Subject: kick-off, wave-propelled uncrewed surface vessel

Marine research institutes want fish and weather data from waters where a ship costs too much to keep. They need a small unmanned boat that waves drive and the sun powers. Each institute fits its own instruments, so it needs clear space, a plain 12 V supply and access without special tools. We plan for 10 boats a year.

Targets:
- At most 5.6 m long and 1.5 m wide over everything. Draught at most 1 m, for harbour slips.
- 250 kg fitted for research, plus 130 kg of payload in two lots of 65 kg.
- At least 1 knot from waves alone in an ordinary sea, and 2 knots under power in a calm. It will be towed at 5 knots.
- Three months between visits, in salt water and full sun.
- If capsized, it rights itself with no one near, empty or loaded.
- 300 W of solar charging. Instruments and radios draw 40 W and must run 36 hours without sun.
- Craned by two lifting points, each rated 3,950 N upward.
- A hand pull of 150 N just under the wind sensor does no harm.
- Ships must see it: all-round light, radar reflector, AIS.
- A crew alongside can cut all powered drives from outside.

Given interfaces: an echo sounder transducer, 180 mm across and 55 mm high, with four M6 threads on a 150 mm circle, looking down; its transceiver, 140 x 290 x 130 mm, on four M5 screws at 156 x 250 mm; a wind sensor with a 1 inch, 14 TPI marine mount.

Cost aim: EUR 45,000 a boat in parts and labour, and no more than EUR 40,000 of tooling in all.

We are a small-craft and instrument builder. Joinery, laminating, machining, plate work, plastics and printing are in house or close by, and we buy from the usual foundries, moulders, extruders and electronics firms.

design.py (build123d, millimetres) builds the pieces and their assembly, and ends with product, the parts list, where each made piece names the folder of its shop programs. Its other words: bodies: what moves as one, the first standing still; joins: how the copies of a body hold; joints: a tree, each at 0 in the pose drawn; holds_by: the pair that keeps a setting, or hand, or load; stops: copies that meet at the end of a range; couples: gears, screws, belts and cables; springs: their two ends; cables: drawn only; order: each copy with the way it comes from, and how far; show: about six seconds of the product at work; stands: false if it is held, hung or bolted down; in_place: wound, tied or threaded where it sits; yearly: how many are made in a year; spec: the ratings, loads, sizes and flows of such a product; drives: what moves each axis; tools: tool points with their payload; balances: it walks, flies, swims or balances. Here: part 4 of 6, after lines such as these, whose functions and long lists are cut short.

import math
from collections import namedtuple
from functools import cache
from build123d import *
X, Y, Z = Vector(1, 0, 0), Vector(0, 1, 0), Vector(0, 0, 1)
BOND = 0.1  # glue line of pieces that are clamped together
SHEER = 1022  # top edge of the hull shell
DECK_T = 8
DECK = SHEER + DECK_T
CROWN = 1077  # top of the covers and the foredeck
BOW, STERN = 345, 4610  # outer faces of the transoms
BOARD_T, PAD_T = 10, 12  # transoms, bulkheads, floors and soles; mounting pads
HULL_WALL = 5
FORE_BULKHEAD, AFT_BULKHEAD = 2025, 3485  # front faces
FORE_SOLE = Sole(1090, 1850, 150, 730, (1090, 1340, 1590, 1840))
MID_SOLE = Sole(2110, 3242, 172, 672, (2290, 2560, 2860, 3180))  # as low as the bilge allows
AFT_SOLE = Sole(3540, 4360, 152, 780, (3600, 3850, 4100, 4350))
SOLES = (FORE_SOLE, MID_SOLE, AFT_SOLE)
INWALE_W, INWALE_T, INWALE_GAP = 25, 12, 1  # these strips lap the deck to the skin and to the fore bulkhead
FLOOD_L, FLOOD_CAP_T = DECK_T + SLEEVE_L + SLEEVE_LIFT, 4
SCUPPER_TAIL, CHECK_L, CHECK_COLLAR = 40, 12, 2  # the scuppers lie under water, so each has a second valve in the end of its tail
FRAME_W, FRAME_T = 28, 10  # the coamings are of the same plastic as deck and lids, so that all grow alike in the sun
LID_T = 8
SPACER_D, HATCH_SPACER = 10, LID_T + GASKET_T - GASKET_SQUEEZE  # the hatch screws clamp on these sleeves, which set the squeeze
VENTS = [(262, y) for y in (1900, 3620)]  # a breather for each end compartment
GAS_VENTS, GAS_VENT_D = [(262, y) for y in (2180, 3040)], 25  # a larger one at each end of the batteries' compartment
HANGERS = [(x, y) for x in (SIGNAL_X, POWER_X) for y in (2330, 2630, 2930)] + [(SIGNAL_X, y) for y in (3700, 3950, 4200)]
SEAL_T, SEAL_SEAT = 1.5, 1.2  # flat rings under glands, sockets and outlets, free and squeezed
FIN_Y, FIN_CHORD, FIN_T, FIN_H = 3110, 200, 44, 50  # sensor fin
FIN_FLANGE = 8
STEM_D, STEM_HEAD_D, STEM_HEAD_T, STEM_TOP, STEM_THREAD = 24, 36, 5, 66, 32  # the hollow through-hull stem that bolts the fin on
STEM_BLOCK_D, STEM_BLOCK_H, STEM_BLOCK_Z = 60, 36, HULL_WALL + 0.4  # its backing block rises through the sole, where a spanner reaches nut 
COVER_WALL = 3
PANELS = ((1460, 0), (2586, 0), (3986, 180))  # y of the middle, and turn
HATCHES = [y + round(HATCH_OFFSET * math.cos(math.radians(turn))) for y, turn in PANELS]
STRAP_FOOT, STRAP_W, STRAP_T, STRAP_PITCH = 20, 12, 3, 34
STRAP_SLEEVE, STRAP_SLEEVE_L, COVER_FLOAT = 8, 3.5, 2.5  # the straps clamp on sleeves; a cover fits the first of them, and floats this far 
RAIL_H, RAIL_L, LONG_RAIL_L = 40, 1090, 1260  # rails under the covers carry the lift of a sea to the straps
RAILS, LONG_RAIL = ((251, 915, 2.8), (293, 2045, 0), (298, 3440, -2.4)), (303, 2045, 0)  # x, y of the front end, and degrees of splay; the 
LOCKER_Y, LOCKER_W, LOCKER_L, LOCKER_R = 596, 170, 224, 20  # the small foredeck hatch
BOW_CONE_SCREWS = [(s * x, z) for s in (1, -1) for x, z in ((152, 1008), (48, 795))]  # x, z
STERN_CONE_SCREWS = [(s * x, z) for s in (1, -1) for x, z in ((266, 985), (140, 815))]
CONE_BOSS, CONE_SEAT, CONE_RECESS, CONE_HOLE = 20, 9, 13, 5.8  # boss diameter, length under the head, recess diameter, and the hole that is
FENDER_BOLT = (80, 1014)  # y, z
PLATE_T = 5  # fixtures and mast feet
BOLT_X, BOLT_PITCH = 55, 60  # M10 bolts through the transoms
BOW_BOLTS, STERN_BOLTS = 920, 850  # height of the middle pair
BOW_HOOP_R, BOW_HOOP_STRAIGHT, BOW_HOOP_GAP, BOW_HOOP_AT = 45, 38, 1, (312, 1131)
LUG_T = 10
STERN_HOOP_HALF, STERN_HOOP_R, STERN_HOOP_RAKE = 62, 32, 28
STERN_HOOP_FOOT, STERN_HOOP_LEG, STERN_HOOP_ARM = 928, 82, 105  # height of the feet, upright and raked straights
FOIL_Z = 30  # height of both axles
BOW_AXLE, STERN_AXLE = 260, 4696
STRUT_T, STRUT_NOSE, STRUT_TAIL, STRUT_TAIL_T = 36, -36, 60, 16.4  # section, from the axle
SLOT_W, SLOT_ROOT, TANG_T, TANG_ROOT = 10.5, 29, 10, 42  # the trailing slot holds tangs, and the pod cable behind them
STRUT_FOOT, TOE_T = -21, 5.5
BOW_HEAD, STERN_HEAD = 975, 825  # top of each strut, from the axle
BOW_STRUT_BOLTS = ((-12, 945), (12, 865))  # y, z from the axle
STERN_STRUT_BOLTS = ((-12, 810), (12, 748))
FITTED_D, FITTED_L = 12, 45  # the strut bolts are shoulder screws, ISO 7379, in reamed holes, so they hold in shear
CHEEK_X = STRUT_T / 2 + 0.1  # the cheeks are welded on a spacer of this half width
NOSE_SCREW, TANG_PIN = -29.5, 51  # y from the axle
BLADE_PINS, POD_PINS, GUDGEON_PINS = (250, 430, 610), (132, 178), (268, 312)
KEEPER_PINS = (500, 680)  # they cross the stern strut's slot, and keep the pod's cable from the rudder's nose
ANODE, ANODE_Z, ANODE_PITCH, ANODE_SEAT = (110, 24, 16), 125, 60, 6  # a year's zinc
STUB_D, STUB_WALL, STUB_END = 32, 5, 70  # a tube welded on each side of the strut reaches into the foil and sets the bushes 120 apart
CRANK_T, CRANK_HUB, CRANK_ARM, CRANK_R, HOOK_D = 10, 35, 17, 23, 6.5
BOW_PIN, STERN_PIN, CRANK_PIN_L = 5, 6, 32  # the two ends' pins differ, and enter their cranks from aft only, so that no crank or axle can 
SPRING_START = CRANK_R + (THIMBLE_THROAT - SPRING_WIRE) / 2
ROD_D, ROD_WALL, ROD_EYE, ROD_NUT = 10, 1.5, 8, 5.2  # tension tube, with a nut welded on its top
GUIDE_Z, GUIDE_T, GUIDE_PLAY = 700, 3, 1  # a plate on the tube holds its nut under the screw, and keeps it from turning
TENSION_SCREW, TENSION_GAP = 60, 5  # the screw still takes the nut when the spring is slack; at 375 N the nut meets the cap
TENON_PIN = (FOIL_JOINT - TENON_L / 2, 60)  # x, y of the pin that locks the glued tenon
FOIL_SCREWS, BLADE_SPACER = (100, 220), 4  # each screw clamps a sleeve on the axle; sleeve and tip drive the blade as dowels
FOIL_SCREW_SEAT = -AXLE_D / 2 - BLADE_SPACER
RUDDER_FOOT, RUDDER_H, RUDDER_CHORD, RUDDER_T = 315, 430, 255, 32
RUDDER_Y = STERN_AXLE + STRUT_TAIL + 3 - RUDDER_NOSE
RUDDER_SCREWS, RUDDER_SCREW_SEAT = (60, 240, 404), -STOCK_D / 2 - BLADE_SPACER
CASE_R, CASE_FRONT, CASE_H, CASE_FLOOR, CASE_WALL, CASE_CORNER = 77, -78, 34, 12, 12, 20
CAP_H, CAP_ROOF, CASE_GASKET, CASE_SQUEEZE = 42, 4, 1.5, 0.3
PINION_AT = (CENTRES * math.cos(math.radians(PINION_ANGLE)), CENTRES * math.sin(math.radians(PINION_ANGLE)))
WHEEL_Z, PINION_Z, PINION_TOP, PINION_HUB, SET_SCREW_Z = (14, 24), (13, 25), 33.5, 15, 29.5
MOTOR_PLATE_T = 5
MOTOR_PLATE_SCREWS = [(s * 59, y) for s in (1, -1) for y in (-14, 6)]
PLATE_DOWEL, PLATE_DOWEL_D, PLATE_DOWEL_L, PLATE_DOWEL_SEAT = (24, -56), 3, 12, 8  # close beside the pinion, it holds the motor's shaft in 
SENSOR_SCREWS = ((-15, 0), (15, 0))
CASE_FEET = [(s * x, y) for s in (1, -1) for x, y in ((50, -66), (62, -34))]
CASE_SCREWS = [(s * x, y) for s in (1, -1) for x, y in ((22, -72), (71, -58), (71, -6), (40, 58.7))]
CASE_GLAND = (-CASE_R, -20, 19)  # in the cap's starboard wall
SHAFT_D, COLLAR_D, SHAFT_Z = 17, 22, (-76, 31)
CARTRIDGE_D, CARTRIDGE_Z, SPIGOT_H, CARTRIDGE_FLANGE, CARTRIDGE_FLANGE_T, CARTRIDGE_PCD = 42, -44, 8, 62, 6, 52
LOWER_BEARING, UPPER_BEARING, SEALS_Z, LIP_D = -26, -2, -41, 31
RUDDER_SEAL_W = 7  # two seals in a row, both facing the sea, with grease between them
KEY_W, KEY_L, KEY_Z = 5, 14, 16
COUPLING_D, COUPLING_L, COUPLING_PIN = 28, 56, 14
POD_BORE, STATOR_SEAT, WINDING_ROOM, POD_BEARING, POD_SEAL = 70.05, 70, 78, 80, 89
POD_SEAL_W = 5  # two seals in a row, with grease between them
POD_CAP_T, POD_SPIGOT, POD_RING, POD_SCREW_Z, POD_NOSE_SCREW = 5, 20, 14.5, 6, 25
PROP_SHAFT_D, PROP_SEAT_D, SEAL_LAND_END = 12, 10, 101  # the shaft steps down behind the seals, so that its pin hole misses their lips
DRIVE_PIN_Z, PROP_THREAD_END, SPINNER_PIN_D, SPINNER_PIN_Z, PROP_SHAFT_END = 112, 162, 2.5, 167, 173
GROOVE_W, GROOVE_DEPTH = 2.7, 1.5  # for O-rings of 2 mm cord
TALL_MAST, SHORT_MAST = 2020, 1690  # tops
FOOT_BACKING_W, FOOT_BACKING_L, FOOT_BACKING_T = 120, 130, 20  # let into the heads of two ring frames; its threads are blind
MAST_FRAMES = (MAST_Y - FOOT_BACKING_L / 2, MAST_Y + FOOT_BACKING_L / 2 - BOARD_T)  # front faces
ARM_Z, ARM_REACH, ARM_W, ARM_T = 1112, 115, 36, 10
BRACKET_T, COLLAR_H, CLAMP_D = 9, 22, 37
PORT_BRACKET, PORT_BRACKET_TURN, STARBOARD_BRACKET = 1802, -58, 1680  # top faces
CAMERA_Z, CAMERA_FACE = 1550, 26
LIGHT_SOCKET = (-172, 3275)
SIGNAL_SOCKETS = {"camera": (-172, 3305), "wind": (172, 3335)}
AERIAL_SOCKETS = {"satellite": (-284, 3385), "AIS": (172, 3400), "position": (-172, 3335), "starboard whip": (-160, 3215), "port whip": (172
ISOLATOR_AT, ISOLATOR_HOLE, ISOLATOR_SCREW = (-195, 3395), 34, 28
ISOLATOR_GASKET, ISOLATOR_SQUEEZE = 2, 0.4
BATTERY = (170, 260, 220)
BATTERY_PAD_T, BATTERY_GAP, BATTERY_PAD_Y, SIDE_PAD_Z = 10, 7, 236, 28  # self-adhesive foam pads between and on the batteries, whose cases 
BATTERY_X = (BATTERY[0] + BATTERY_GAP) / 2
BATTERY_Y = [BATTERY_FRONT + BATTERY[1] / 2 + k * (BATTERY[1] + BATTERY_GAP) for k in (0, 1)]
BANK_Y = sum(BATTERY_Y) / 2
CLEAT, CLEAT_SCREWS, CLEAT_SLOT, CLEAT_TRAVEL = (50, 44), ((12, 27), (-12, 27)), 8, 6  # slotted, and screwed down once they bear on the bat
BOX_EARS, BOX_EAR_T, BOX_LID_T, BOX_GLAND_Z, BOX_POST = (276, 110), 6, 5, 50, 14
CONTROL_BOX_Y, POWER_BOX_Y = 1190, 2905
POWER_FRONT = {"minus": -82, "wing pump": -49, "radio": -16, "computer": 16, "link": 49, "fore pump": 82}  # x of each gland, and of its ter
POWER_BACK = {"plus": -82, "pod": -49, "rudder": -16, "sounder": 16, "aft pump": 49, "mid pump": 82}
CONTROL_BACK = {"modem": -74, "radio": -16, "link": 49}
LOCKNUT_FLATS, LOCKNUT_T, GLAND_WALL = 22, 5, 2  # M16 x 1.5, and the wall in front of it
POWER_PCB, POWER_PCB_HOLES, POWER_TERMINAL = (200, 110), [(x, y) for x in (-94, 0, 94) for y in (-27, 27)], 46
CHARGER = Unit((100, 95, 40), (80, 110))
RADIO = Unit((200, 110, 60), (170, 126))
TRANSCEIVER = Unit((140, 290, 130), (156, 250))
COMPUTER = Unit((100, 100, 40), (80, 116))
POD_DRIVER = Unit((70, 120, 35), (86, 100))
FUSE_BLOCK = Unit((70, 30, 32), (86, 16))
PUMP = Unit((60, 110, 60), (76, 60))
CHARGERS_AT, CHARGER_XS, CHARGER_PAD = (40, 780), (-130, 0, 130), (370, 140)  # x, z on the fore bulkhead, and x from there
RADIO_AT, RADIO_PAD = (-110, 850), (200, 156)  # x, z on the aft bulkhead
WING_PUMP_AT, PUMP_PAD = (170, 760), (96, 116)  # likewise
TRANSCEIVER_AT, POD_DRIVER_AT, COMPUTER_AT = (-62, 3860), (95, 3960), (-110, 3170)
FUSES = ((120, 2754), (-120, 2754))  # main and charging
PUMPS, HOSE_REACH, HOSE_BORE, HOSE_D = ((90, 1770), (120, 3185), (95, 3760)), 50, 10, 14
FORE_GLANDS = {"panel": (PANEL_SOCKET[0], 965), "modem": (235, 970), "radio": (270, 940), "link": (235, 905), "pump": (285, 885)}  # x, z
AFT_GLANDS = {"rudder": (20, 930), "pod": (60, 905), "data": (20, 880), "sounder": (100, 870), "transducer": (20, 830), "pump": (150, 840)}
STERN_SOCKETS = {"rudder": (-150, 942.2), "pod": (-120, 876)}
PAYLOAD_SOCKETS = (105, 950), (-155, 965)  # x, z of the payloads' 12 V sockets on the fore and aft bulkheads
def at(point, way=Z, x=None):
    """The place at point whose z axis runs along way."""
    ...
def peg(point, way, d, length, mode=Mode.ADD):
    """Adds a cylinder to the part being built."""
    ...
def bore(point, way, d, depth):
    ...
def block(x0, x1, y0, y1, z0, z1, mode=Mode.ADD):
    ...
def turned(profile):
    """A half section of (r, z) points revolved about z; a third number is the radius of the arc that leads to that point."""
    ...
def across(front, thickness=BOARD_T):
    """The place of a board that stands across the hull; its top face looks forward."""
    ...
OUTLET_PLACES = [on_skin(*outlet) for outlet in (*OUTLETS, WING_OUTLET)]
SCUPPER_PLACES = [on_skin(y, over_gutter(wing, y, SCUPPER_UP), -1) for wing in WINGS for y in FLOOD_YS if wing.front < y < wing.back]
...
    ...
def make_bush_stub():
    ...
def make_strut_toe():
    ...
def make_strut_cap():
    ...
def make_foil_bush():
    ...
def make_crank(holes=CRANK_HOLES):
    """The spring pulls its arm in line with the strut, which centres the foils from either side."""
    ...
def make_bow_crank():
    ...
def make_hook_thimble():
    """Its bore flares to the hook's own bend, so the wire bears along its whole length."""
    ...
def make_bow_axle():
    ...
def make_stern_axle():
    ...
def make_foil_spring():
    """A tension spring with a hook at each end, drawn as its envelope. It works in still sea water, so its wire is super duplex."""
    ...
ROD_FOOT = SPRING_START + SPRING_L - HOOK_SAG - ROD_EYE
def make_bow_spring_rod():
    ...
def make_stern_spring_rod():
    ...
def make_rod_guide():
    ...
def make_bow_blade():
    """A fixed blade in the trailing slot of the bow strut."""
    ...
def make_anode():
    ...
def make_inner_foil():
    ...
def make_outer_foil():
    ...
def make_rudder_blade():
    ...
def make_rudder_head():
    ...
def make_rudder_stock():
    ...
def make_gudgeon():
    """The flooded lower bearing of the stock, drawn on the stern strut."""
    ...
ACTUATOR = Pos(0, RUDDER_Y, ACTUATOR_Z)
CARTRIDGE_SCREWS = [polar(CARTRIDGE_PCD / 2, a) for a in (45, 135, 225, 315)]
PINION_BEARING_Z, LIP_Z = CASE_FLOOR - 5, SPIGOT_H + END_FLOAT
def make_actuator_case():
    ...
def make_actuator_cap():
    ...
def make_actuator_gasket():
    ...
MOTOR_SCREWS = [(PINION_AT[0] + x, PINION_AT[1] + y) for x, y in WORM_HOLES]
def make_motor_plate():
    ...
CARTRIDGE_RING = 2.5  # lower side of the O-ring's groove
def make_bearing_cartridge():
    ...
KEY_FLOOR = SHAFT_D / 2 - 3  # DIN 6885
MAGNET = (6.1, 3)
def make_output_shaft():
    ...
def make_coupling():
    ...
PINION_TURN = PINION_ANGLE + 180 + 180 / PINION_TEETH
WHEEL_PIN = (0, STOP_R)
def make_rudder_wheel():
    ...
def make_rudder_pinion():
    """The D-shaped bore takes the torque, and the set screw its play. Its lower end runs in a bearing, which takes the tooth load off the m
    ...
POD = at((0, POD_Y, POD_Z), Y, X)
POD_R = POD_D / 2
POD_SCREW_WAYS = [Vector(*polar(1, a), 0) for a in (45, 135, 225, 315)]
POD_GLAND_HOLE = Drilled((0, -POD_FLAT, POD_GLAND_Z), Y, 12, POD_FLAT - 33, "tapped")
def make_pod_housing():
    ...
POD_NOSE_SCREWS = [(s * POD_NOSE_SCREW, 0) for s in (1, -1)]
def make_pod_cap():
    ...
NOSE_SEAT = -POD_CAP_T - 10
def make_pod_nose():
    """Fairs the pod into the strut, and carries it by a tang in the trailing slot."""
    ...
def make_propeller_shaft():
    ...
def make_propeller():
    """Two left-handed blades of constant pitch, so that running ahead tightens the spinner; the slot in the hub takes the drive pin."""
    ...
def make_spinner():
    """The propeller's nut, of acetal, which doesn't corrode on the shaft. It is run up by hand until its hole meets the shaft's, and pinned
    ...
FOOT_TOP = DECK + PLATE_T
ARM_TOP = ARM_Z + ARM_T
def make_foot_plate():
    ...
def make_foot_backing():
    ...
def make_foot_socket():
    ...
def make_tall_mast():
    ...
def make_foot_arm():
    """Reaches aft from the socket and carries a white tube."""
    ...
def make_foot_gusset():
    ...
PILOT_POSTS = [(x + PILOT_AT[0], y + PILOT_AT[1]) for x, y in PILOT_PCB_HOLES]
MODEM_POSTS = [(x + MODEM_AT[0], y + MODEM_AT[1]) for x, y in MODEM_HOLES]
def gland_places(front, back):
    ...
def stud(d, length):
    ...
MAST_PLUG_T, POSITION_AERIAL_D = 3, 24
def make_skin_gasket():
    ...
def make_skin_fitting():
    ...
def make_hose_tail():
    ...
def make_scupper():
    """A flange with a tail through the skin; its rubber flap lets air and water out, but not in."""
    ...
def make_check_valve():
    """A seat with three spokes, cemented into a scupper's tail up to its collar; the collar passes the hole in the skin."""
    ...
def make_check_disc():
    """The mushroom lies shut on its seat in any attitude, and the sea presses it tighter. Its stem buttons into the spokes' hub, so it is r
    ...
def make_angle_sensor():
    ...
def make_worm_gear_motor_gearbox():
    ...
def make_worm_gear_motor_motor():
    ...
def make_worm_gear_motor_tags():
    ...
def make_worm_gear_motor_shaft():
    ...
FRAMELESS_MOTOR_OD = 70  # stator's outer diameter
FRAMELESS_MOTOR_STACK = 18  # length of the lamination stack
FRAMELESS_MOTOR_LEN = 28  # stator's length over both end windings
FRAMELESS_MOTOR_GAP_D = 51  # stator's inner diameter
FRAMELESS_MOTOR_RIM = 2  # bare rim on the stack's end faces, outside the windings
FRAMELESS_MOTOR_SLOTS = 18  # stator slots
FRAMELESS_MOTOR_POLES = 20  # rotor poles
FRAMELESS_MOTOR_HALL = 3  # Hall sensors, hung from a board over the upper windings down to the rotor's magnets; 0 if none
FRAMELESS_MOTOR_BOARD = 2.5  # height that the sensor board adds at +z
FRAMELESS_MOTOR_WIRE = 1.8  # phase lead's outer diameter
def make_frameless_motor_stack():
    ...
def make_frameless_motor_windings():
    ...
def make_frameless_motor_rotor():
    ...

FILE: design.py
def make_frameless_motor_leads():
    top = (FRAMELESS_MOTOR_LEN + FRAMELESS_MOTOR_STACK) / 2
    mid = (FRAMELESS_MOTOR_OD / 2 - FRAMELESS_MOTOR_RIM + FRAMELESS_MOTOR_GAP_D / 2 + 1.3) / 2
    with BuildPart() as leads:
        for k in (-1, 0, 1):  # three phases; the first 15 mm of about 300
            with Locations(Location((0, 0, 0), (0, 0, 180 + (k + 0.5) * 360 / FRAMELESS_MOTOR_SLOTS)) * Location((mid, 0, top + 7.5))):
                Cylinder(FRAMELESS_MOTOR_WIRE / 2, 15)
        if FRAMELESS_MOTOR_HALL:
            with BuildPart(mode=Mode.ADD):
                with Locations((0, 0, top + 0.6)):
                    Cylinder(mid + 2, 1.2)
                    Cylinder(FRAMELESS_MOTOR_GAP_D / 2 + 0.4, 1.2, mode=Mode.SUBTRACT)
                    Box(FRAMELESS_MOTOR_OD, FRAMELESS_MOTOR_OD, 9, align=(Align.MAX, Align.CENTER, Align.CENTER), mode=Mode.SUBTRACT)
                for k in (-1, 0, 1):  # the sensors reach down beside the magnets' ends, 120 electrical degrees apart
                    with Locations(Location((0, 0, 0), (0, 0, k * 240 / FRAMELESS_MOTOR_POLES)) * Location((FRAMELESS_MOTOR_GAP_D / 2 + 0.65, 0, FRAMELESS_MOTOR_STACK + 0.2))):
                        Box(1, 2.8, top + 0.8 - FRAMELESS_MOTOR_STACK, align=(Align.CENTER, Align.CENTER, Align.MIN))
                for k in (-2, -1, 0, 1, 2):
                    with Locations((mid, k * 1.4, top + FRAMELESS_MOTOR_BOARD / 2)):
                        Box(1.2, 1.2, FRAMELESS_MOTOR_BOARD)  # pads of the five thin sensor leads
    return leads.part


EXTERNAL_CIRCLIP_T = 1  # ring thickness
EXTERNAL_CIRCLIP_LUG = 3.8  # height of the lugs, across the ring
EXTERNAL_CIRCLIP_B = 2.3  # ring's width opposite the gap
EXTERNAL_CIRCLIP_HOLE = 1.7  # plier holes
EXTERNAL_CIRCLIP_WIDE = 3.4  # width of a lug, along the ring
EXTERNAL_CIRCLIP_GROOVE = 16.2  # groove diameter
EXTERNAL_CIRCLIP_GAP = 3.3  # gap between the lugs, fitted


def make_external_circlip_ring():
    inner = EXTERNAL_CIRCLIP_GROOVE / 2  # it sits on the groove's floor
    across = EXTERNAL_CIRCLIP_GAP / 2 + EXTERNAL_CIRCLIP_WIDE / 2  # from the middle to a plier hole
    with BuildPart() as ring:
        with BuildSketch() as flat:
            with Locations((0, 0.2 * EXTERNAL_CIRCLIP_B)):
                Circle(inner + 0.8 * EXTERNAL_CIRCLIP_B)  # off centre: the ring thins towards its lugs
            with Locations((-across, -0.6 * inner), (across, -0.6 * inner)):
                Rectangle(EXTERNAL_CIRCLIP_WIDE, inner + EXTERNAL_CIRCLIP_LUG, align=(Align.CENTER, Align.MAX))
            Circle(inner + EXTERNAL_CIRCLIP_LUG, mode=Mode.INTERSECT)
            Circle(inner, mode=Mode.SUBTRACT)
            Rectangle(EXTERNAL_CIRCLIP_GAP, inner + 2 * EXTERNAL_CIRCLIP_LUG, align=(Align.CENTER, Align.MAX), mode=Mode.SUBTRACT)
            fillet(flat.vertices(), 0.15 * EXTERNAL_CIRCLIP_B)
            down = math.sqrt((inner + EXTERNAL_CIRCLIP_LUG - EXTERNAL_CIRCLIP_HOLE) ** 2 - across**2)
            with Locations((-across, -down), (across, -down)):
                Circle(EXTERNAL_CIRCLIP_HOLE / 2, mode=Mode.SUBTRACT)  # for the pliers
        extrude(amount=EXTERNAL_CIRCLIP_T)
    return ring.part


def ring(bore_d, outside, z0, z1):
    return turned([(bore_d / 2, z0), (outside / 2, z0), (outside / 2, z1), (bore_d / 2, z1)])


def make_shaft_seal(d, outside, width):
    """The air side lies on z = 0."""
    r, h = d / 2, (outside - d) / 2
    case = [(0.93, 0), (1, 0.1), (1, 0.9), (0.93, 1), (0.76, 1), (0.72, 0.95), (0.72, 0.28)]
    lip = [(0.3, 0.28), (0.25, 0.42), (0.3, 0.56), (0.41, 0.66), (0.3, 0.76), (0.36, 0.88), (0.23, 0.95), (0, 0.72), (0.205, 0.28), (0.22, 0)]
    return turned([*[(r + a * h, b * width) for a, b in case], *[(r + a * width, b * width) for a, b in lip]])


BEARINGS = {"688": (8, 10.6, 16, 5), "6001": (12, 17.1, 28, 8), "6003": (17, 22.8, 35, 10)}  # bore, over the inner ring, outside, width


def make_inner_ring(size):
    bore_d, over, _, width = BEARINGS[size]
    return ring(bore_d, over, 0, width)


def make_outer_ring(size):
    bore_d, over, outside, width = BEARINGS[size]
    shield, land, r = over / 2 + 0.2, (outside - over + bore_d) / 2, outside / 2
    return turned([(shield, 0.3), (land, 0.3), (land, 0), (r, 0), (r, width), (land, width), (land, width - 0.3), (shield, width - 0.3)])


def make_o_ring(bore_d, cord=2):
    with BuildPart() as o_ring:
        Torus((bore_d + cord) / 2, cord / 2)
    return o_ring.part


def make_key():
    with BuildPart() as key:
        with BuildSketch():
            SlotOverall(KEY_L, KEY_W)
        extrude(amount=KEY_W)
    return key.part


def make_magnet():
    return turned([(0, 0), (3, 0), (3, 3), (0, 3)])


def make_dowel(d, length):
    return turned([(0, 0), (0.4 * d, 0), (d / 2, 0.1 * d), (d / 2, length - 0.1 * d), (0.4 * d, length), (0, length)])


def make_spring_pin(d, length):
    """ISO 8752, drawn as fitted, about its middle."""
    r, end = d / 2, length / 2
    with BuildPart() as pin:
        add(turned([(0.6 * r, -end), (0.8 * r, -end), (r, 1.2 - end), (r, end - 1.2), (0.8 * r, end), (0.6 * r, end)]))
        block(-0.06 * d, 0.06 * d, -d, 0, -end, end, Mode.SUBTRACT)
    return pin.part


def hexagon(across_flats, z0, z1, mode=Mode.ADD):
    with BuildSketch(Plane.XY.offset(z0)) as outline:
        RegularPolygon(across_flats / 2, 6, major_radius=False)
    extrude(outline.sketch, amount=z1 - z0, mode=mode)


def shank(d, length):
    return [(0, -length), (0.4 * d, -length), (d / 2, 0.1 * d - length)]


def make_cap_screw(d, length):
    head, key = {4: (7, 3), 5: (8.5, 4), 6: (10, 5), 10: (16, 8)}[d]
    with BuildPart() as screw:
        add(turned([*shank(d, length), (d / 2, 0), (head / 2, 0), (head / 2, 0.9 * d), (0.45 * head, d), (0, d)]))
        hexagon(key, 0.45 * d, d, Mode.SUBTRACT)
    return screw.part


def make_button_screw(d, length):
    head, key = {3: (5.7, 2), 4: (7.6, 2.5), 5: (9.5, 3), 6: (10.5, 4)}[d]
    with BuildPart() as screw:
        add(turned([*shank(d, length), (d / 2, 0), (head / 2, 0), (head / 2, 0.08 * d), (0.22 * head, 0.55 * d, -0.55 * head), (0, 0.55 * d)]))
        hexagon(key, 0.2 * d, d, Mode.SUBTRACT)
    return screw.part


def make_sunk_screw(d, length):
    with BuildPart() as screw:
        add(turned([*shank(d, length), (d / 2, -0.62 * d), (1.12 * d, 0), (0, 0)]))
        hexagon(0.625 * d, -0.44 * d, 0, Mode.SUBTRACT)
    return screw.part


def make_set_screw(d, length):
    with BuildPart() as screw:
        add(turned([*shank(d, length), (d / 2, 0), (0, 0)]))
        hexagon(d / 2, -2, 0, Mode.SUBTRACT)
    return screw.part


def make_hex_bolt(length):
    with BuildPart() as bolt:
        add(turned([*shank(10, length), (5, 0), (0, 0)]))
        hexagon(16, 0, 6.4)
    return bolt.part


FITTED_THREAD = (-FITTED_L - 3, -FITTED_L - 16)


def make_shoulder_screw():
    """ISO 7379, its ground shoulder h8."""
    r, (neck, tip) = FITTED_D / 2 - 0.007, FITTED_THREAD
    with BuildPart() as screw:
        add(turned([*shank(10, -tip), (5, neck), (4, neck), (4, -FITTED_L), (r - 0.4, -FITTED_L), (r, 0.4 - FITTED_L), (r, 0), (9, 0), (9, 7.3), (8.3, 8), (0, 8)]))
        hexagon(6, 3.1, 8, Mode.SUBTRACT)
    return screw.part


def make_lock_nut(d):
    flats, body, top = {5: (8, 4.7, 6.2), 10: (16, 8.4, 11.4)}[d]
    with BuildPart() as nut:
        hexagon(flats, 0, body)
        add(turned([(0, body), (0.47 * flats, body), (0.4 * flats, top), (0, top)]))
        bore((0, 0, 0), Z, d, top)
    return nut.part


def make_locknut():
    with BuildPart() as nut:
        hexagon(LOCKNUT_FLATS, 0, LOCKNUT_T)
        bore((0, 0, 0), Z, 16, LOCKNUT_T)
    return nut.part


def make_nut(d):
    flats, height = {4: (7, 3.2), 6: (10, ROD_NUT), 8: (13, 4), 24: (36, 12)}[d]
    with BuildPart() as nut:
        hexagon(flats, 0, height)
        bore((0, 0, 0), Z, d, height)
    return nut.part


def make_insert(d, length):
    return ring(d, d + 1, -length, 0)


def make_washer(d=10):
    bore_d, outside, thickness = {5: (5.3, 10, 1), 6: (6.4, 12, 1.6), 10: (10.5, 20, 2)}[d]
    return ring(bore_d, outside, 0, thickness)


def make_spacer(length):
    return ring(6.4, SPACER_D, 0, length)


def make_strap_sleeve():
    return ring(5.3, STRAP_SLEEVE, 0, STRAP_SLEEVE_L)


def make_sealing_ring(d):
    return ring(d + 0.1, d + 5, 0, SEAL_T)


LARGE_WASHER_T, THICK_WASHER_T = 1.6, 3


def make_large_washer():
    return ring(6.4, 18, 0, LARGE_WASHER_T)


def make_thick_washer():
    return ring(6.4, 17, 0, THICK_WASHER_T)


GLAND_H = {12: 22, 16: 25}
DECK_STUD, SOCKET_BARREL, PLUG_H, PLUG_ARM = DECK_T + SEAL_SEAT, (5, 14), 42, (30, 25)  # M12 connectors; the angled plug's reach and height


TNC_D, TNC_PITCH = 11.1, 25.4 / 28  # TNC coupling, 7/16-28 UNEF
STERN_STUD, STERN_BARREL, STERN_BARREL_D, STERN_PLUG_H = BOARD_T + SEAL_SEAT, (6, 18), 18, 60


def make_deck_socket(barrel=12):
    with BuildPart() as socket:
        peg((0, 0, -DECK_STUD), Z, 12, DECK_STUD)
        hexagon(17, 0, 4)
        peg((0, 0, 0), Z, barrel, SOCKET_BARREL[1])
    return socket.part


def plug_nut(barrel=12):
    low, high = SOCKET_BARREL
    return [(0, high), (barrel / 2, high), (barrel / 2, low), (7.5, low), (7.5, high + 3), (6.5, high + 3)]


def make_straight_plug():
    return turned([*plug_nut(), (6.5, PLUG_H - 10), (3.5, PLUG_H), (0, PLUG_H)])


def make_aerial_plug():
    return turned([*plug_nut(TNC_D), (5.5, 24), (4, 26), (3.5, PLUG_H), (0, PLUG_H)])


def make_stern_socket():
    with BuildPart() as socket:
        peg((0, 0, -STERN_STUD), Z, 16, STERN_STUD)
        hexagon(22, 0, 5)
        peg((0, 0, 0), Z, STERN_BARREL_D, STERN_BARREL[1])
    return socket.part


def make_stern_plug():
    (low, high), r = STERN_BARREL, STERN_BARREL_D / 2
    return turned([(0, high), (r, high), (r, low), (r + 3, low), (r + 3, high + 6), (r + 1, high + 6), (r + 1, STERN_PLUG_H - 16), (5, STERN_PLUG_H), (0, STERN_PLUG_H)])


def make_angled_plug():
    reach, height = PLUG_ARM
    with BuildPart() as plug:
        add(turned([*plug_nut(), (6.5, height + 5), (5, height + 7), (0, height + 7)]))
        add(turned([(0, 0), (5.5, 0), (5.5, reach - 10), (3.5, reach), (0, reach)]).moved(at((0, 0, height), X)))
    return plug.part


def make_breather(d=12):
    with BuildPart() as vent:
        add(turned([*stud(d, DECK_STUD), (d / 2 + 2, 4), (d / 2 + 2, 7), (d / 2 + 0.5, 8), (0, 8)]))
        hexagon(d + 5, 0, 4)
    return vent.part


def make_gland(d):
    flats, top, way = d + 3, GLAND_H[d], {12: 7.2, 16: 10}[d]
    with BuildPart() as gland:
        add(turned([*stud(d, 8), (d / 2 - 0.4, 3.5), (d / 2 - 0.4, 5.5), (0.555 * flats, 5.5), (0.555 * flats, top - 6), (0.4 * flats, top, -8), (0, top)]))
        hexagon(flats, 0, 3.5)
        bore((0, 0, -8), Z, way, top + 8)
    return gland.part


# ================================================================ places
def on(place, points, z=0, flip=False):
    """Places for screws at points of a face at height z; flipped ones go in from below."""
    return [place * Pos(x, y, z) * Rot(180 * flip, 0, 0) for x, y in points]


def crosswise(place, points, x=0, way=1):
    """Places along the x axis, at points given as y and z."""
    return [place * at((x, y, z), X * way, Y) for y, z in points]


def on_seals(places):
    return [place * Pos(0, 0, SEAL_SEAT) for place in places]


HERE = Location()
STRUTS = (BOW_STRUT, STERN_STRUT)
HEADS = (BOW_HEAD, STERN_HEAD)
AXLES = [Pos(0, y, FOIL_Z) for y in (BOW_AXLE, STERN_AXLE)]
CRANK_PIN_PLACES = [axle_place * at((0, (CRANK_HUB - CRANK_PIN_L) / 2 - 0.5, 0), Y, Z) for axle_place in AXLES]
FOIL_PLACES = [axle_place * Rot(0, turn, 0) for axle_place in AXLES for turn in (0, 180)]

STRUT_BOLTS = list(zip(STRUTS, (BOW_STRUT_BOLTS, STERN_STRUT_BOLTS)))
CHEEK_OUT = CHEEK_X + PLATE_T
FIXTURE_FACES = ((BOW - PLATE_T, -Y, BOW_BOLTS), (STERN + PLATE_T, Y, STERN_BOLTS))
RUDDER = Pos(0, RUDDER_Y, RUDDER_FOOT)
CAP_PLACE = ACTUATOR * Pos(0, 0, CASE_H + CASE_GASKET - CASE_SQUEEZE)
PLATE_TOP = CASE_H + MOTOR_PLATE_T
PINION = ACTUATOR * Pos(*PINION_AT) * Rot(0, 0, PINION_TURN)
WORM_MOTOR = ACTUATOR * Pos(*PINION_AT, PLATE_TOP) * Rot(180, 0, 0)
RUDDER_BEARINGS = [ACTUATOR * Pos(0, 0, z) for z in (LOWER_BEARING, UPPER_BEARING)]
POD_BEARINGS = [POD * Pos(0, 0, z) for z in (POD_SPIGOT - 8, POD_BEARING)]
POD_MOTOR = POD * Pos(0, 0, STATOR_SEAT) * Rot(180, 0, -60)  # the leads lie beside the gland
FIN = FIN_PLACE * Pos(0, 0, -BOND)
ALL_STRAPS, ALL_STRAP_SCREWS = ([p for cover in points for p in cover] for points in (STRAP_PLACES, STRAP_SCREWS))
HATCH_FIXINGS = [p for y, hatch in (*((y, MAIN) for y in HATCHES), (BAY_Y, BAY)) for p in on(Pos(0, y, 0), hatch.screws, HATCH_LID_Z + LID_T)]
PORT_MAST, STARBOARD_MAST = MAST_PLACES = [Pos(*mast) for mast in MASTS]
BRACKETS = [PORT_MAST * Pos(0, 0, PORT_BRACKET) * Rot(0, 0, PORT_BRACKET_TURN), STARBOARD_MAST * Pos(0, 0, STARBOARD_BRACKET)]
CAMERA_BRACKET = STARBOARD_MAST * Pos(0, 0, CAMERA_Z + COLLAR_H / 2)
CAMERA = STARBOARD_MAST * at((0, -CAMERA_FACE, CAMERA_Z), -Y, X)
TUBE_AERIAL, REFLECTOR = [mast * Pos(0, ARM_REACH, ARM_TOP) for mast in MAST_PLACES]
ISOLATOR = Pos(*ISOLATOR_AT, DECK + FRAME_T + ISOLATOR_GASKET - ISOLATOR_SQUEEZE)
BATTERIES = [Pos(s * BATTERY_X, y, MID_SOLE.top) for y in BATTERY_Y for s in (1, -1)]
BATTERY_PADS = [*(Pos(s * BATTERY_X, BANK_Y + k * BATTERY_PAD_Y, MID_SOLE.top + BATTERY[2]) for k in (-1, 1) for s in (1, -1)),
                *(battery * at((BATTERY[0] / 2, 0, SIDE_PAD_Z), X, Y) for battery in BATTERIES[1::2]), *(battery * at((0, BATTERY[1] / 2, SIDE_PAD_Z), Y, X) for battery in BATTERIES[:2])]
CLEAT_FIXINGS = [p for cleat in END_CLEATS + SIDE_CLEATS for p in on(cleat, CLEAT_SCREWS, BOARD_T)]
CONTROL_BOX, POWER_BOX = BOXES = [Pos(0, CONTROL_BOX_Y, FORE_SOLE.top), Pos(0, POWER_BOX_Y, MID_SOLE.top)]
CHARGER_PLACES = [at((CHARGERS_AT[0] + x, FORE_BULKHEAD + BOARD_T + PAD_T, CHARGERS_AT[1]), Y, -X) for x in CHARGER_XS]
RADIO_PLACE = at((RADIO_AT[0], AFT_BULKHEAD - PAD_T, RADIO_AT[1]), -Y, X)
TRANSCEIVER_PLACE, POD_DRIVER_PLACE = on(HERE, (TRANSCEIVER_AT, POD_DRIVER_AT), AFT_SOLE.top)
FUSE_PLACES, COMPUTER_PLACE = on(HERE, FUSES, MID_SOLE.top), Pos(*COMPUTER_AT, MID_SOLE.top)
PUMP_PLACES = [Pos(*pump, sole.top) for pump, sole in zip(PUMPS, SOLES)]
WING_PUMP = at((WING_PUMP_AT[0], AFT_BULKHEAD - PAD_T, WING_PUMP_AT[1]), -Y, -Z)
CHECK_PLACES = [place * Pos(0, 0, BOND / 2 - SCUPPER_TAIL) for place in SCUPPER_PLACES]
HOSE_TAIL = at((SUCTION[0], MAST_FRAMES[0] + BOARD_T, SUCTION[1]), Y)
UNITS = [*((p, CHARGER) for p in CHARGER_PLACES), (RADIO_PLACE, RADIO), *((p, PUMP) for p in PUMP_PLACES), (COMPUTER_PLACE, COMPUTER),
         *((p, FUSE_BLOCK) for p in FUSE_PLACES), (TRANSCEIVER_PLACE, TRANSCEIVER), (POD_DRIVER_PLACE, POD_DRIVER), (WING_PUMP, PUMP)]
BOX_GLANDS = [box * place for box, rows in ((CONTROL_BOX, ({}, CONTROL_BACK)), (POWER_BOX, (POWER_FRONT, POWER_BACK))) for place in gland_places(*rows)]
BOARD_POSTS = on(CONTROL_BOX, PILOT_POSTS + MODEM_POSTS, BOX_POST) + on(POWER_BOX, POWER_PCB_HOLES, BOX_POST)
WALL_GLANDS = [*(at((x, front + BOARD_T, z), Y) for front, row in ((FORE_BULKHEAD, FORE_GLANDS), (AFT_BULKHEAD, AFT_GLANDS)) for x, z in row.values()), FIN * Pos(0, 0, STEM_TOP)]
STERN_SOCKET_PLACES = [at((x, STERN, z), Y) for x, z in STERN_SOCKETS.values()]
PAYLOAD_SOCKET_PLACES = [at((x, y, z), way) for (x, z), y, way in zip(PAYLOAD_SOCKETS, (FORE_BULKHEAD, AFT_BULKHEAD + BOARD_T), (-Y, Y))]
ACTUATOR_GLAND, POD_GLAND = CAP_PLACE * at(CASE_GLAND, -X), POD * at(POD_GLAND_HOLE.at, -Y)
POWER_PLACES = [*(Pos(*socket, DECK) * Rot(0, 0, turn + 180) for socket, (_, turn) in zip(PANEL_SOCKETS, PANELS)), Pos(*LIGHT_SOCKET, DECK) * Rot(0, 0, 180)]
SIGNAL_PLACES, AERIAL_PLACES, VENT_PLACES, GAS_VENT_PLACES = (on(HERE, points, DECK) for points in (SIGNAL_SOCKETS.values(), AERIAL_SOCKETS.values(), VENTS, GAS_VENTS))
INWALE_PLACES = [Pos(0, 0, INWALE_Z), Pos(0, 0, SHEER) * Rot(0, 180, 0)]
POSITION_AERIAL = STARBOARD_MAST * Pos(0, 0, SHORT_MAST + MAST_PLUG_T)
CONE_FIXINGS = [at((x, BOW - CONE_SEAT, z), -Y) for x, z in BOW_CONE_SCREWS] + [at((x, STERN + CONE_SEAT, z), Y) for x, z in STERN_CONE_SCREWS]
FOIL_FIXINGS = [place * at((x, FOIL_SCREW_SEAT, 0), -Y) for place in FOIL_PLACES for x in FOIL_SCREWS]
RUDDER_FIXINGS = [RUDDER * at((0, RUDDER_SCREW_SEAT, z), -Y) for z in RUDDER_SCREWS]


def many(piece, places):
    return [place * piece for place in places]


if __name__ == "__main__":
    assembly = Compound(children=[
        make_hull(),  # Hull-1
        across(BOW) * make_bow_transom(),  # Bow transom-1
        across(STERN - BOARD_T) * make_stern_transom(),  # Stern transom-1
        across(BOW + BOARD_T) * make_bow_doubler(),  # Bow doubler-1
        across(STERN - 2 * BOARD_T) * make_stern_doubler(),  # Stern doubler-1
        across(FORE_BULKHEAD) * make_fore_bulkhead(),  # Fore bulkhead-1
        across(AFT_BULKHEAD) * make_aft_bulkhead(),  # Aft bulkhead-1
        CHARGER_PLACES[1] * Pos(0, 0, -PAD_T) * make_charger_pad(),  # Charger pad-1
        RADIO_PLACE * Pos(0, 0, -PAD_T) * make_radio_pad(),  # Radio pad-1
        WING_PUMP * Pos(0, 0, -PAD_T) * make_pump_pad(),  # Pump pad-1
        across(FLOORS[0][0]) * make_floor(1),  # Floor A-1
        across(FLOORS[1][0]) * make_floor(2),  # Floor B-1
        across(FLOORS[2][0]) * make_floor(3),  # Floor C-1
        across(FLOORS[3][0]) * make_floor(4),  # Floor D-1
        across(FLOORS[4][0]) * make_floor(5),  # Floor E-1
        across(FLOORS[5][0]) * make_floor(6),  # Floor F-1
        across(FLOORS[6][0]) * make_floor(7),  # Floor G-1
        across(FLOORS[7][0]) * make_floor(8),  # Floor H-1
        across(FLOORS[8][0]) * make_floor(9),  # Floor I-1
        across(FLOORS[9][0]) * make_floor(10),  # Floor J-1
        across(FLOORS[10][0]) * make_floor(11),  # Floor K-1
        across(FLOORS[11][0]) * make_floor(12),  # Floor L-1
        across(FLOORS[12][0]) * make_floor(13),  # Floor M-1
        across(MAST_FRAMES[0]) * make_fore_mast_frame(),  # Fore mast frame-1
        across(MAST_FRAMES[1]) * make_aft_mast_frame(),  # Aft mast frame-1
        make_frame_fillets(),  # Frame fillets-1
        make_inwale_fillets(),  # Inwale fillets-1
        make_wing_chamber(0),  # Fore wing chamber-1
        make_wing_chamber(1),  # Mid wing chamber-1
        make_wing_chamber(2),  # Aft wing chamber-1
        make_chamber_fillets(),  # Chamber fillets-1
        at((AFT_DRAIN[0], MAST_FRAMES[0], AFT_DRAIN[1]), Y) * make_link_pipe(),  # Link pipe-1
        HOSE_TAIL * Pos(0, 0, SEAL_SEAT) * make_hose_tail(),  # Hose tail-1
        *many(make_inwale(0), INWALE_PLACES),  # Bow inwale
        *many(make_inwale(1), INWALE_PLACES),  # Fore inwale
        *many(make_inwale(2), INWALE_PLACES),  # Mid inwale
        *many(make_inwale(3), INWALE_PLACES),  # Bay inwale
        *many(make_inwale(4), INWALE_PLACES),  # Aft inwale
        *many(make_inwale(5), INWALE_PLACES),  # Stern inwale
        *many(make_butt_strap(), [Pos(0, y, INWALE_Z) for y in (FORE_BULKHEAD - INWALE_W, FORE_BULKHEAD + BOARD_T)]),  # Butt strap
        *many(make_scupper(), [place * Pos(0, 0, BOND / 2) for place in SCUPPER_PLACES]),  # Scupper
        *many(make_check_valve(), CHECK_PLACES),  # Check valve
        *many(make_check_disc(), [place * Pos(0, 0, CHECK_L) for place in CHECK_PLACES]),  # Check disc
        Pos(0, 0, FORE_SOLE.top - BOARD_T) * make_fore_sole(),  # Fore sole-1
        Pos(0, 0, MID_SOLE.top - BOARD_T) * make_mid_sole(),  # Mid sole-1
        Pos(0, 0, AFT_SOLE.top - BOARD_T) * make_aft_sole(),  # Aft sole-1
        *many(make_battery_cleat(), END_CLEATS + SIDE_CLEATS),  # Battery cleat
        *many(make_thick_washer(), CLEAT_FIXINGS),  # Cleat washer
        *many(make_button_screw(6, 25), [place * Pos(0, 0, THICK_WASHER_T) for place in CLEAT_FIXINGS]),  # Cleat screw
        *many(make_backing_bar(), [at((s * BOLT_X, y, z), way, X) for y, way, z in ((BOW + 2 * BOARD_T, Y, BOW_BOLTS), (STERN - 2 * BOARD_T, -Y, STERN_BOLTS)) for s in (1, -1)]),  # Backing bar
        *many(make_skin_gasket(), [place * Pos(0, 0, (SEAL_SEAT - SEAL_T) / 2) for place in OUTLET_PLACES]),  # Skin gasket
        *many(make_skin_fitting(), on_seals(OUTLET_PLACES)),  # Skin fitting
        *many(make_locknut(), [place * Pos(0, 0, -HULL_WALL - 0.03) * Rot(180, 0, 0) for place in OUTLET_PLACES]),  # Skin nut
        *many(make_sealing_ring(16), [*WALL_GLANDS, *STERN_SOCKET_PLACES, *BOX_GLANDS, ACTUATOR_GLAND, HOSE_TAIL, *PAYLOAD_SOCKET_PLACES]),  # Gland seal
        *many(make_gland(16), on_seals(WALL_GLANDS)),  # Wall gland
        *many(make_stern_socket(), on_seals(STERN_SOCKET_PLACES)),  # Stern socket
        *many(make_stern_socket(), on_seals(PAYLOAD_SOCKET_PLACES)),  # Payload socket
        *many(make_stern_plug(), on_seals(STERN_SOCKET_PLACES)),  # Stern plug
        Pos(0, 0, SHEER) * make_fore_deck(),  # Fore deck-1
        Pos(0, 0, SHEER) * make_aft_deck(),  # Aft deck-1
        *many(make_cable_hanger(), [Pos(x, 0, SHEER) * across(y) for x, y in HANGERS]),  # Cable hanger
        *many(make_flood_pipe(), on(HERE, FLOOD_PIPES, SHEER)),  # Flood pipe
        *many(make_flood_sleeve(), on(HERE, FLOOD_PIPES, DECK)),  # Flood sleeve
        *many(make_flood_cap(), on(HERE, FLOOD_PIPES, SHEER + FLOOD_L)),  # Flood cap
        *many(make_sealing_ring(12), [*POWER_PLACES, *SIGNAL_PLACES, *AERIAL_PLACES, *VENT_PLACES, POD_GLAND]),  # Socket seal
        *many(make_deck_socket(), on_seals(POWER_PLACES)),  # Deck socket
        *many(make_angled_plug(), on_seals(POWER_PLACES)),  # Angled plug
        *many(make_deck_socket(), on_seals(SIGNAL_PLACES)),  # Signal socket
        *many(make_straight_plug(), on_seals(SIGNAL_PLACES)),  # Straight plug
        *many(make_deck_socket(TNC_D), on_seals(AERIAL_PLACES)),  # Aerial socket
        *many(make_aerial_plug(), on_seals(AERIAL_PLACES)),  # Aerial plug
        *many(make_breather(), on_seals(VENT_PLACES)),  # Breather
        *many(make_sealing_ring(GAS_VENT_D), GAS_VENT_PLACES),  # Gas vent seal
        *many(make_breather(GAS_VENT_D), on_seals(GAS_VENT_PLACES)),  # Gas vent
        *many(make_hatch_frame(), [Pos(0, y, DECK) for y in HATCHES]),  # Hatch frame
        *many(make_hatch_gasket(), [Pos(0, y, DECK + FRAME_T) for y in HATCHES]),  # Hatch gasket
        *many(make_hatch_lid(), [Pos(0, y, HATCH_LID_Z) for y in HATCHES]),  # Hatch lid
        Pos(0, BAY_Y, DECK) * make_bay_frame(),  # Bay frame-1
        Pos(0, BAY_Y, DECK + FRAME_T) * make_hatch_gasket(BAY),  # Bay gasket-1
        Pos(0, BAY_Y, HATCH_LID_Z) * make_hatch_lid(BAY),  # Bay lid-1
        *many(make_insert(6, 8), [place * Pos(0, 0, -HATCH_SPACER) for place in HATCH_FIXINGS]),  # Hatch insert
        *many(make_spacer(HATCH_SPACER), [place * Pos(0, 0, -HATCH_SPACER) for place in HATCH_FIXINGS]),  # Hatch spacer
        *many(make_large_washer(), HATCH_FIXINGS),  # Hatch washer
        *many(make_button_screw(6, 20), [place * Pos(0, 0, LARGE_WASHER_T) for place in HATCH_FIXINGS]),  # Hatch screw
        make_foredeck(),  # Foredeck-1
        Pos(0, LOCKER_Y, CROWN - COVER_WALL - BOARD_T - 0.1) * make_locker_ledge(),  # Locker ledge-1
        Pos(0, LOCKER_Y, CROWN - COVER_WALL - 0.1) * make_locker_lid(),  # Locker lid-1
        *many(make_button_screw(5, 16), on(Pos(0, LOCKER_Y, 0), LOCKER_SCREWS, CROWN - 0.1)),  # Locker screw
        Pos(0, BOW, CROWN + 0.1) * make_chafe_plate(),  # Chafe plate-1
        make_fore_cover(),  # Fore cover-1
        make_mid_cover(),  # Mid cover-1
        make_aft_cover(),  # Aft cover-1
        *many(make_cover_core(), [place * Pos(0, 0, -COVER_WALL - CORE_T) for place in PANEL_PLACES]),  # Cover core
        *many(make_cover_rail(), [place for rail in RAILS for place in rail_places(*rail)]),  # Cover rail
        *many(make_cover_rail(LONG_RAIL_L), rail_places(*LONG_RAIL)),  # Long rail
        *many(make_panel_laminate(), PANEL_PLACES),  # Solar panel
        *many(make_panel_cells(), PANEL_PLACES),  # Solar cells
        *many(make_cover_block(), on(HERE, ALL_STRAPS, DECK)),  # Cover block
        *many(make_sunk_screw(5, 20), on(HERE, ALL_STRAP_SCREWS, SHEER + 0.1, True)),  # Block screw
        *many(make_strap_sleeve(), on(HERE, ALL_STRAP_SCREWS, DECK + BLOCK_H)),  # Strap sleeve
        *many(make_cover_strap(), on(HERE, ALL_STRAPS, STRAP_Z)),  # Cover strap
        *many(make_button_screw(5, 16), on(HERE, ALL_STRAP_SCREWS, STRAP_Z + STRAP_T)),  # Strap screw
        FIN * make_sensor_fin(),  # Sensor fin-1
        FIN * make_fin_stem(),  # Fin stem-1
        FIN * Pos(0, 0, STEM_BLOCK_Z) * make_stem_block(),  # Stem block-1
        FIN * Pos(0, 0, STEM_BLOCK_Z + STEM_BLOCK_H) * make_nut(STEM_D),  # Stem nut-1
        FIN * Pos(0, 0, -FIN_H) * make_transducer(),  # Transducer-1
        *many(make_button_screw(6, 18), on(FIN, SOUNDER_SCREWS, FIN_FLANGE - FIN_H)),  # Transducer screw

        across(BOW - PLATE_T, PLATE_T) * make_bow_back_plate(),  # Bow back plate-1
        along(-LUG_T / 2) * make_hoop_lug(),  # Hoop lug-1
        *many(make_bow_cheek(), [along(CHEEK_X), along(-CHEEK_OUT)]),  # Bow cheek
        at((0, *BOW_HOOP_AT), X, Y) * make_bow_hoop(),  # Bow hoop-1
        across(STERN, PLATE_T) * make_stern_back_plate(),  # Stern back plate-1
        *many(make_stern_cheek(), [along(CHEEK_X), along(-CHEEK_OUT)]),  # Stern cheek
        Pos(0, RUDDER_Y, SHELF_Z) * make_actuator_shelf(),  # Actuator shelf-1
        Pos(0, STERN_HOOP_Y, STERN_HOOP_FOOT) * make_stern_hoop(),  # Stern hoop-1
        *many(make_hoop_gusset(), [Pos(0, STERN_HOOP_Y, STERN_HOOP_FOOT) * along(s * STERN_HOOP_HALF - PLATE_T / 2) for s in (1, -1)]),  # Hoop gusset
        *many(make_washer(), [at((x, y, z), way) for y, way, middle in FIXTURE_FACES for x, z in transom_bolts(middle)]),  # Fixture washer
        *many(make_cap_screw(10, 40), [at((x, y + 2 * way.Y, z), way) for y, way, middle in FIXTURE_FACES for x, z in transom_bolts(middle)]),  # Fixture bolt
        make_bow_cone(),  # Bow cone-1
        make_fender(),  # Fender-1
        at((FENDER_SEAT, *FENDER_BOLT), X) * make_cap_screw(5, 35),  # Fender bolt-1
        at((-FENDER_SEAT, *FENDER_BOLT), -X) * make_lock_nut(5),  # Fender nut-1
        make_stern_cone_port(),  # Stern cone port-1
        make_stern_cone_starboard(),  # Stern cone starboard-1
        *many(make_washer(5), CONE_FIXINGS),  # Cone washer
        *many(make_cap_screw(5, 20), [place * Pos(0, 0, 1) for place in CONE_FIXINGS]),  # Cone screw

        BOW_STRUT * make_bow_strut(),  # Bow strut-1
        STERN_STRUT * make_stern_strut(),  # Stern strut-1
        *many(make_bush_stub(), [place * at((s * STRUT_T / 2, 0, 0), X * s) for place in STRUTS for s in (1, -1)]),  # Bush stub
        *many(make_shoulder_screw(), [p for place, bolts in STRUT_BOLTS for p in crosswise(place, bolts, CHEEK_OUT)]),  # Strut bolt
        *many(make_washer(), [p for place, bolts in STRUT_BOLTS for p in crosswise(place, bolts, -CHEEK_OUT, -1)]),  # Strut washer
        *many(make_lock_nut(10), [p for place, bolts in STRUT_BOLTS for p in crosswise(place, bolts, -CHEEK_OUT - 2, -1)]),  # Strut nut
        *many(make_foil_bush(), [place * at((s * STUB_END, 0, 0), X * s) for place in STRUTS for s in (1, -1)]),  # Foil bush
        *many(make_spring_pin(6, 30), [p for place in STRUTS for p in crosswise(place, STOP_PINS)]),  # Stop pin
        BOW_STRUT * along(-CRANK_T / 2) * make_bow_crank(),  # Bow crank-1
        STERN_STRUT * along(-CRANK_T / 2) * make_crank(),  # Crank-1
        *many(make_hook_thimble(), [place * along(-CRANK_T / 2) * Pos(0, CRANK_R) for place in STRUTS]),  # Hook thimble
        CRANK_PIN_PLACES[0] * make_spring_pin(BOW_PIN, CRANK_PIN_L),  # Bow crank pin-1
        CRANK_PIN_PLACES[1] * make_spring_pin(STERN_PIN, CRANK_PIN_L),  # Crank pin-1
        AXLES[0] * along(0) * make_bow_axle(),  # Bow axle-1

        AXLES[1] * along(0) * make_stern_axle(),  # Stern axle-1
        *many(make_inner_foil(), FOIL_PLACES),  # Inner foil
        *many(make_outer_foil(), FOIL_PLACES),  # Outer foil
        *many(make_spring_pin(5, 24), [place * Pos(*TENON_PIN) for place in FOIL_PLACES]),  # Tenon pin
        *many(make_spacer(BLADE_SPACER), [place * Pos(0, 0, -BLADE_SPACER) for place in FOIL_FIXINGS + RUDDER_FIXINGS]),  # Blade spacer
        *many(make_cap_screw(6, 30), FOIL_FIXINGS),  # Foil screw
        *many(make_foil_spring(), [place * Pos(0, 0, SPRING_START) for place in STRUTS]),  # Foil spring
        BOW_STRUT * Pos(0, 0, ROD_FOOT) * make_bow_spring_rod(),  # Bow spring rod-1
        STERN_STRUT * Pos(0, 0, ROD_FOOT) * make_stern_spring_rod(),  # Stern spring rod-1
        *many(make_nut(6), [place * Pos(0, 0, head - TENSION_GAP - ROD_NUT) for place, head in zip(STRUTS, HEADS)]),  # Tension nut
        *many(make_rod_guide(), [place * Pos(0, 0, GUIDE_Z) for place in STRUTS]),  # Rod guide
        *many(make_strut_cap(), [place * Pos(0, 0, head) for place, head in zip(STRUTS, HEADS)]),  # Strut cap
        *many(make_cap_screw(4, 12), [place * Pos(0, NOSE_SCREW, head + PLATE_T) for place, head in zip(STRUTS, HEADS)]),  # Strut cap screw
        *many(make_cap_screw(6, TENSION_SCREW), [place * Pos(0, 0, head + PLATE_T) for place, head in zip(STRUTS, HEADS)]),  # Tension screw
        *many(make_strut_toe(), [place * Pos(0, 0, STRUT_FOOT - TOE_T) for place in STRUTS]),  # Strut toe
        *many(make_sunk_screw(4, 12), [place * at((0, NOSE_SCREW, STRUT_FOOT - TOE_T + 0.1), -Z) for place in STRUTS]),  # Toe screw
        *many(make_anode(), [place * at((STRUT_T / 2, 0, ANODE_Z), X, Z) for place in STRUTS]),  # Anode
        *many(make_cap_screw(5, 12), [place * at((STRUT_T / 2 + ANODE_SEAT, 0, z), X) for place in STRUTS for z in ANODE_SCREWS]),  # Anode screw
        along(-TANG_T / 2) * make_bow_blade(),  # Bow blade-1
        *many(make_spring_pin(5, 20), crosswise(BOW_STRUT, [(TANG_PIN, z) for z in BLADE_PINS]) + crosswise(STERN_STRUT, [(TANG_PIN, z) for z in GUDGEON_PINS + POD_PINS + KEEPER_PINS])),  # Tang pin

        ACTUATOR * make_actuator_case(),  # Actuator case-1
        *many(make_cap_screw(6, 16), on(ACTUATOR, CASE_FEET, -PLATE_T, True)),  # Actuator foot screw
        ACTUATOR * make_bearing_cartridge(),  # Bearing cartridge-1
        ACTUATOR * Pos(0, 0, CARTRIDGE_RING + GROOVE_W / 2) * make_o_ring(39),  # Cartridge O-ring-1
        *many(make_cap_screw(4, 12), on(ACTUATOR, CARTRIDGE_SCREWS, -CARTRIDGE_FLANGE_T, True)),  # Cartridge screw
        *many(make_shaft_seal(SHAFT_D, 30, RUDDER_SEAL_W), [ACTUATOR * Pos(0, 0, SEALS_Z + k * RUDDER_SEAL_W) * Rot(180, 0, 0) for k in (1, 2)]),  # Rudder seal
        *many(make_outer_ring("6003"), RUDDER_BEARINGS),  # Rudder bearing outer
        *many(make_inner_ring("6003"), RUDDER_BEARINGS),  # Rudder bearing inner
        ACTUATOR * make_output_shaft(),  # Output shaft-1
        ACTUATOR * at((KEY_FLOOR, 0, KEY_Z), X, Z) * make_key(),  # Wheel key-1
        ACTUATOR * make_rudder_wheel(),  # Rudder wheel-1
        ACTUATOR * Pos(*WHEEL_PIN, WHEEL_Z[1] - 16) * make_dowel(6, 16),  # Rudder stop pin-1
        ACTUATOR * Pos(0, 0, WHEEL_Z[1] + 0.05) * make_external_circlip_ring(),  # Wheel circlip-1
        ACTUATOR * Pos(0, 0, SHAFT_Z[1] - MAGNET[1]) * make_magnet(),  # Sensor magnet-1
        PINION * make_rudder_pinion(),  # Rudder pinion-1
        PINION * at((3 + 5, 0, SET_SCREW_Z), X) * make_set_screw(4, 5),  # Pinion set screw-1
        PINION * Pos(0, 0, PINION_BEARING_Z) * make_outer_ring("688"),  # Pinion bearing outer-1
        PINION * Pos(0, 0, PINION_BEARING_Z) * make_inner_ring("688"),  # Pinion bearing inner-1
        ACTUATOR * Pos(*PLATE_DOWEL, CASE_H - PLATE_DOWEL_SEAT) * make_dowel(PLATE_DOWEL_D, PLATE_DOWEL_L),  # Plate dowel-1
        ACTUATOR * Pos(0, 0, CASE_H) * make_motor_plate(),  # Motor plate-1
        *many(make_cap_screw(4, 12), on(ACTUATOR, MOTOR_PLATE_SCREWS, PLATE_TOP)),  # Motor plate screw
        WORM_MOTOR * make_worm_gear_motor_gearbox(),  # Rudder gearbox-1
        WORM_MOTOR * make_worm_gear_motor_motor(),  # Rudder motor-1
        WORM_MOTOR * make_worm_gear_motor_tags(),  # Rudder motor tags-1
        PINION * Pos(0, 0, PLATE_TOP) * Rot(180, 0, 0) * make_worm_gear_motor_shaft(),  # Rudder motor shaft-1
        *many(make_sunk_screw(4, 10), on(ACTUATOR, MOTOR_SCREWS, CASE_H + 0.1, True)),  # Motor screw
        ACTUATOR * Pos(0, 0, PLATE_TOP) * make_angle_sensor(),  # Angle sensor-1
        *many(make_button_screw(3, 6), on(ACTUATOR, SENSOR_SCREWS, PLATE_TOP + 2)),  # Sensor screw
        ACTUATOR * Pos(0, 0, CASE_H) * make_actuator_gasket(),  # Actuator gasket-1
        CAP_PLACE * make_actuator_cap(),  # Actuator cap-1
        *many(make_cap_screw(5, 55), on(CAP_PLACE, CASE_SCREWS, CAP_H)),  # Actuator cap screw
        ACTUATOR_GLAND * Pos(0, 0, SEAL_SEAT) * make_gland(16),  # Actuator gland-1
        ACTUATOR * Pos(0, 0, SHAFT_Z[0]) * make_coupling(),  # Coupling-1
        *many(make_spring_pin(5, 28), crosswise(ACTUATOR, [(0, SHAFT_Z[0] + s * COUPLING_PIN) for s in (1, -1)])),  # Coupling pin
        Pos(0, RUDDER_Y, 0) * make_rudder_stock(),  # Rudder stock-1
        RUDDER * make_rudder_blade(),  # Rudder blade-1
        RUDDER * make_rudder_head(),  # Rudder head-1
        *many(make_cap_screw(6, 30), RUDDER_FIXINGS),  # Rudder screw
        STERN_STRUT * make_gudgeon(),  # Gudgeon-1

        POD * make_pod_housing(),  # Pod housing-1
        POD * make_pod_cap(),  # Pod cap-1
        POD * Pos(0, 0, POD_RING + GROOVE_W / 2) * make_o_ring(67),  # Pod O-ring-1
        *many(make_sunk_screw(4, 12), [POD * at(way * (POD_R - 0.1) + Z * POD_SCREW_Z, way) for way in POD_SCREW_WAYS]),  # Pod screw
        POD * make_pod_nose(),  # Pod nose-1
        *many(make_washer(5), on(POD, POD_NOSE_SCREWS, NOSE_SEAT, True)),  # Pod nose washer
        *many(make_cap_screw(5, 20), on(POD, POD_NOSE_SCREWS, NOSE_SEAT - 1, True)),  # Pod nose screw
        POD_GLAND * Pos(0, 0, SEAL_SEAT) * make_gland(12),  # Pod gland-1
        POD_MOTOR * make_frameless_motor_stack(),  # Pod stator-1
        POD_MOTOR * make_frameless_motor_windings(),  # Pod windings-1
        POD_MOTOR * make_frameless_motor_leads(),  # Pod leads-1
        POD_MOTOR * make_frameless_motor_rotor(),  # Pod rotor-1
        *many(make_outer_ring("6001"), POD_BEARINGS),  # Pod bearing outer
        *many(make_inner_ring("6001"), POD_BEARINGS),  # Pod bearing inner
        *many(make_shaft_seal(PROP_SHAFT_D, 22, POD_SEAL_W), [POD * Pos(0, 0, z) for z in (POD_SEAL + POD_SEAL_W, POD_SEAL)]),  # Pod seal
        POD * make_propeller_shaft(),  # Propeller shaft-1
        POD * at((0, 0, DRIVE_PIN_Z), Y, X) * make_spring_pin(4, 24),  # Drive pin-1
        POD * make_propeller(),  # Propeller-1
        POD * make_spinner(),  # Spinner-1
        POD * at((0, 0, SPINNER_PIN_Z), Y, X) * make_spring_pin(SPINNER_PIN_D, 30),  # Spinner pin-1

        *many(make_foot_backing(), on(HERE, MASTS, SHEER - FOOT_BACKING_T)),  # Foot backing
        *many(make_foot_plate(), on(HERE, MASTS, DECK)),  # Foot plate
        *many(make_foot_socket(), on(HERE, MASTS, FOOT_TOP)),  # Foot socket
        *many(make_foot_gusset(), [mast * along(-PLATE_T / 2) for mast in MAST_PLACES]),  # Foot gusset
        *many(make_foot_arm(), on(HERE, MASTS, ARM_Z)),  # Foot arm
        *many(make_washer(6), on(HERE, FOOT_BOLTS, FOOT_TOP)),  # Foot washer
        *many(make_button_screw(6, 25), on(HERE, FOOT_BOLTS, FOOT_TOP + 1.6)),  # Foot screw
        PORT_MAST * Pos(0, 0, FOOT_TOP) * make_tall_mast(),  # Tall mast-1
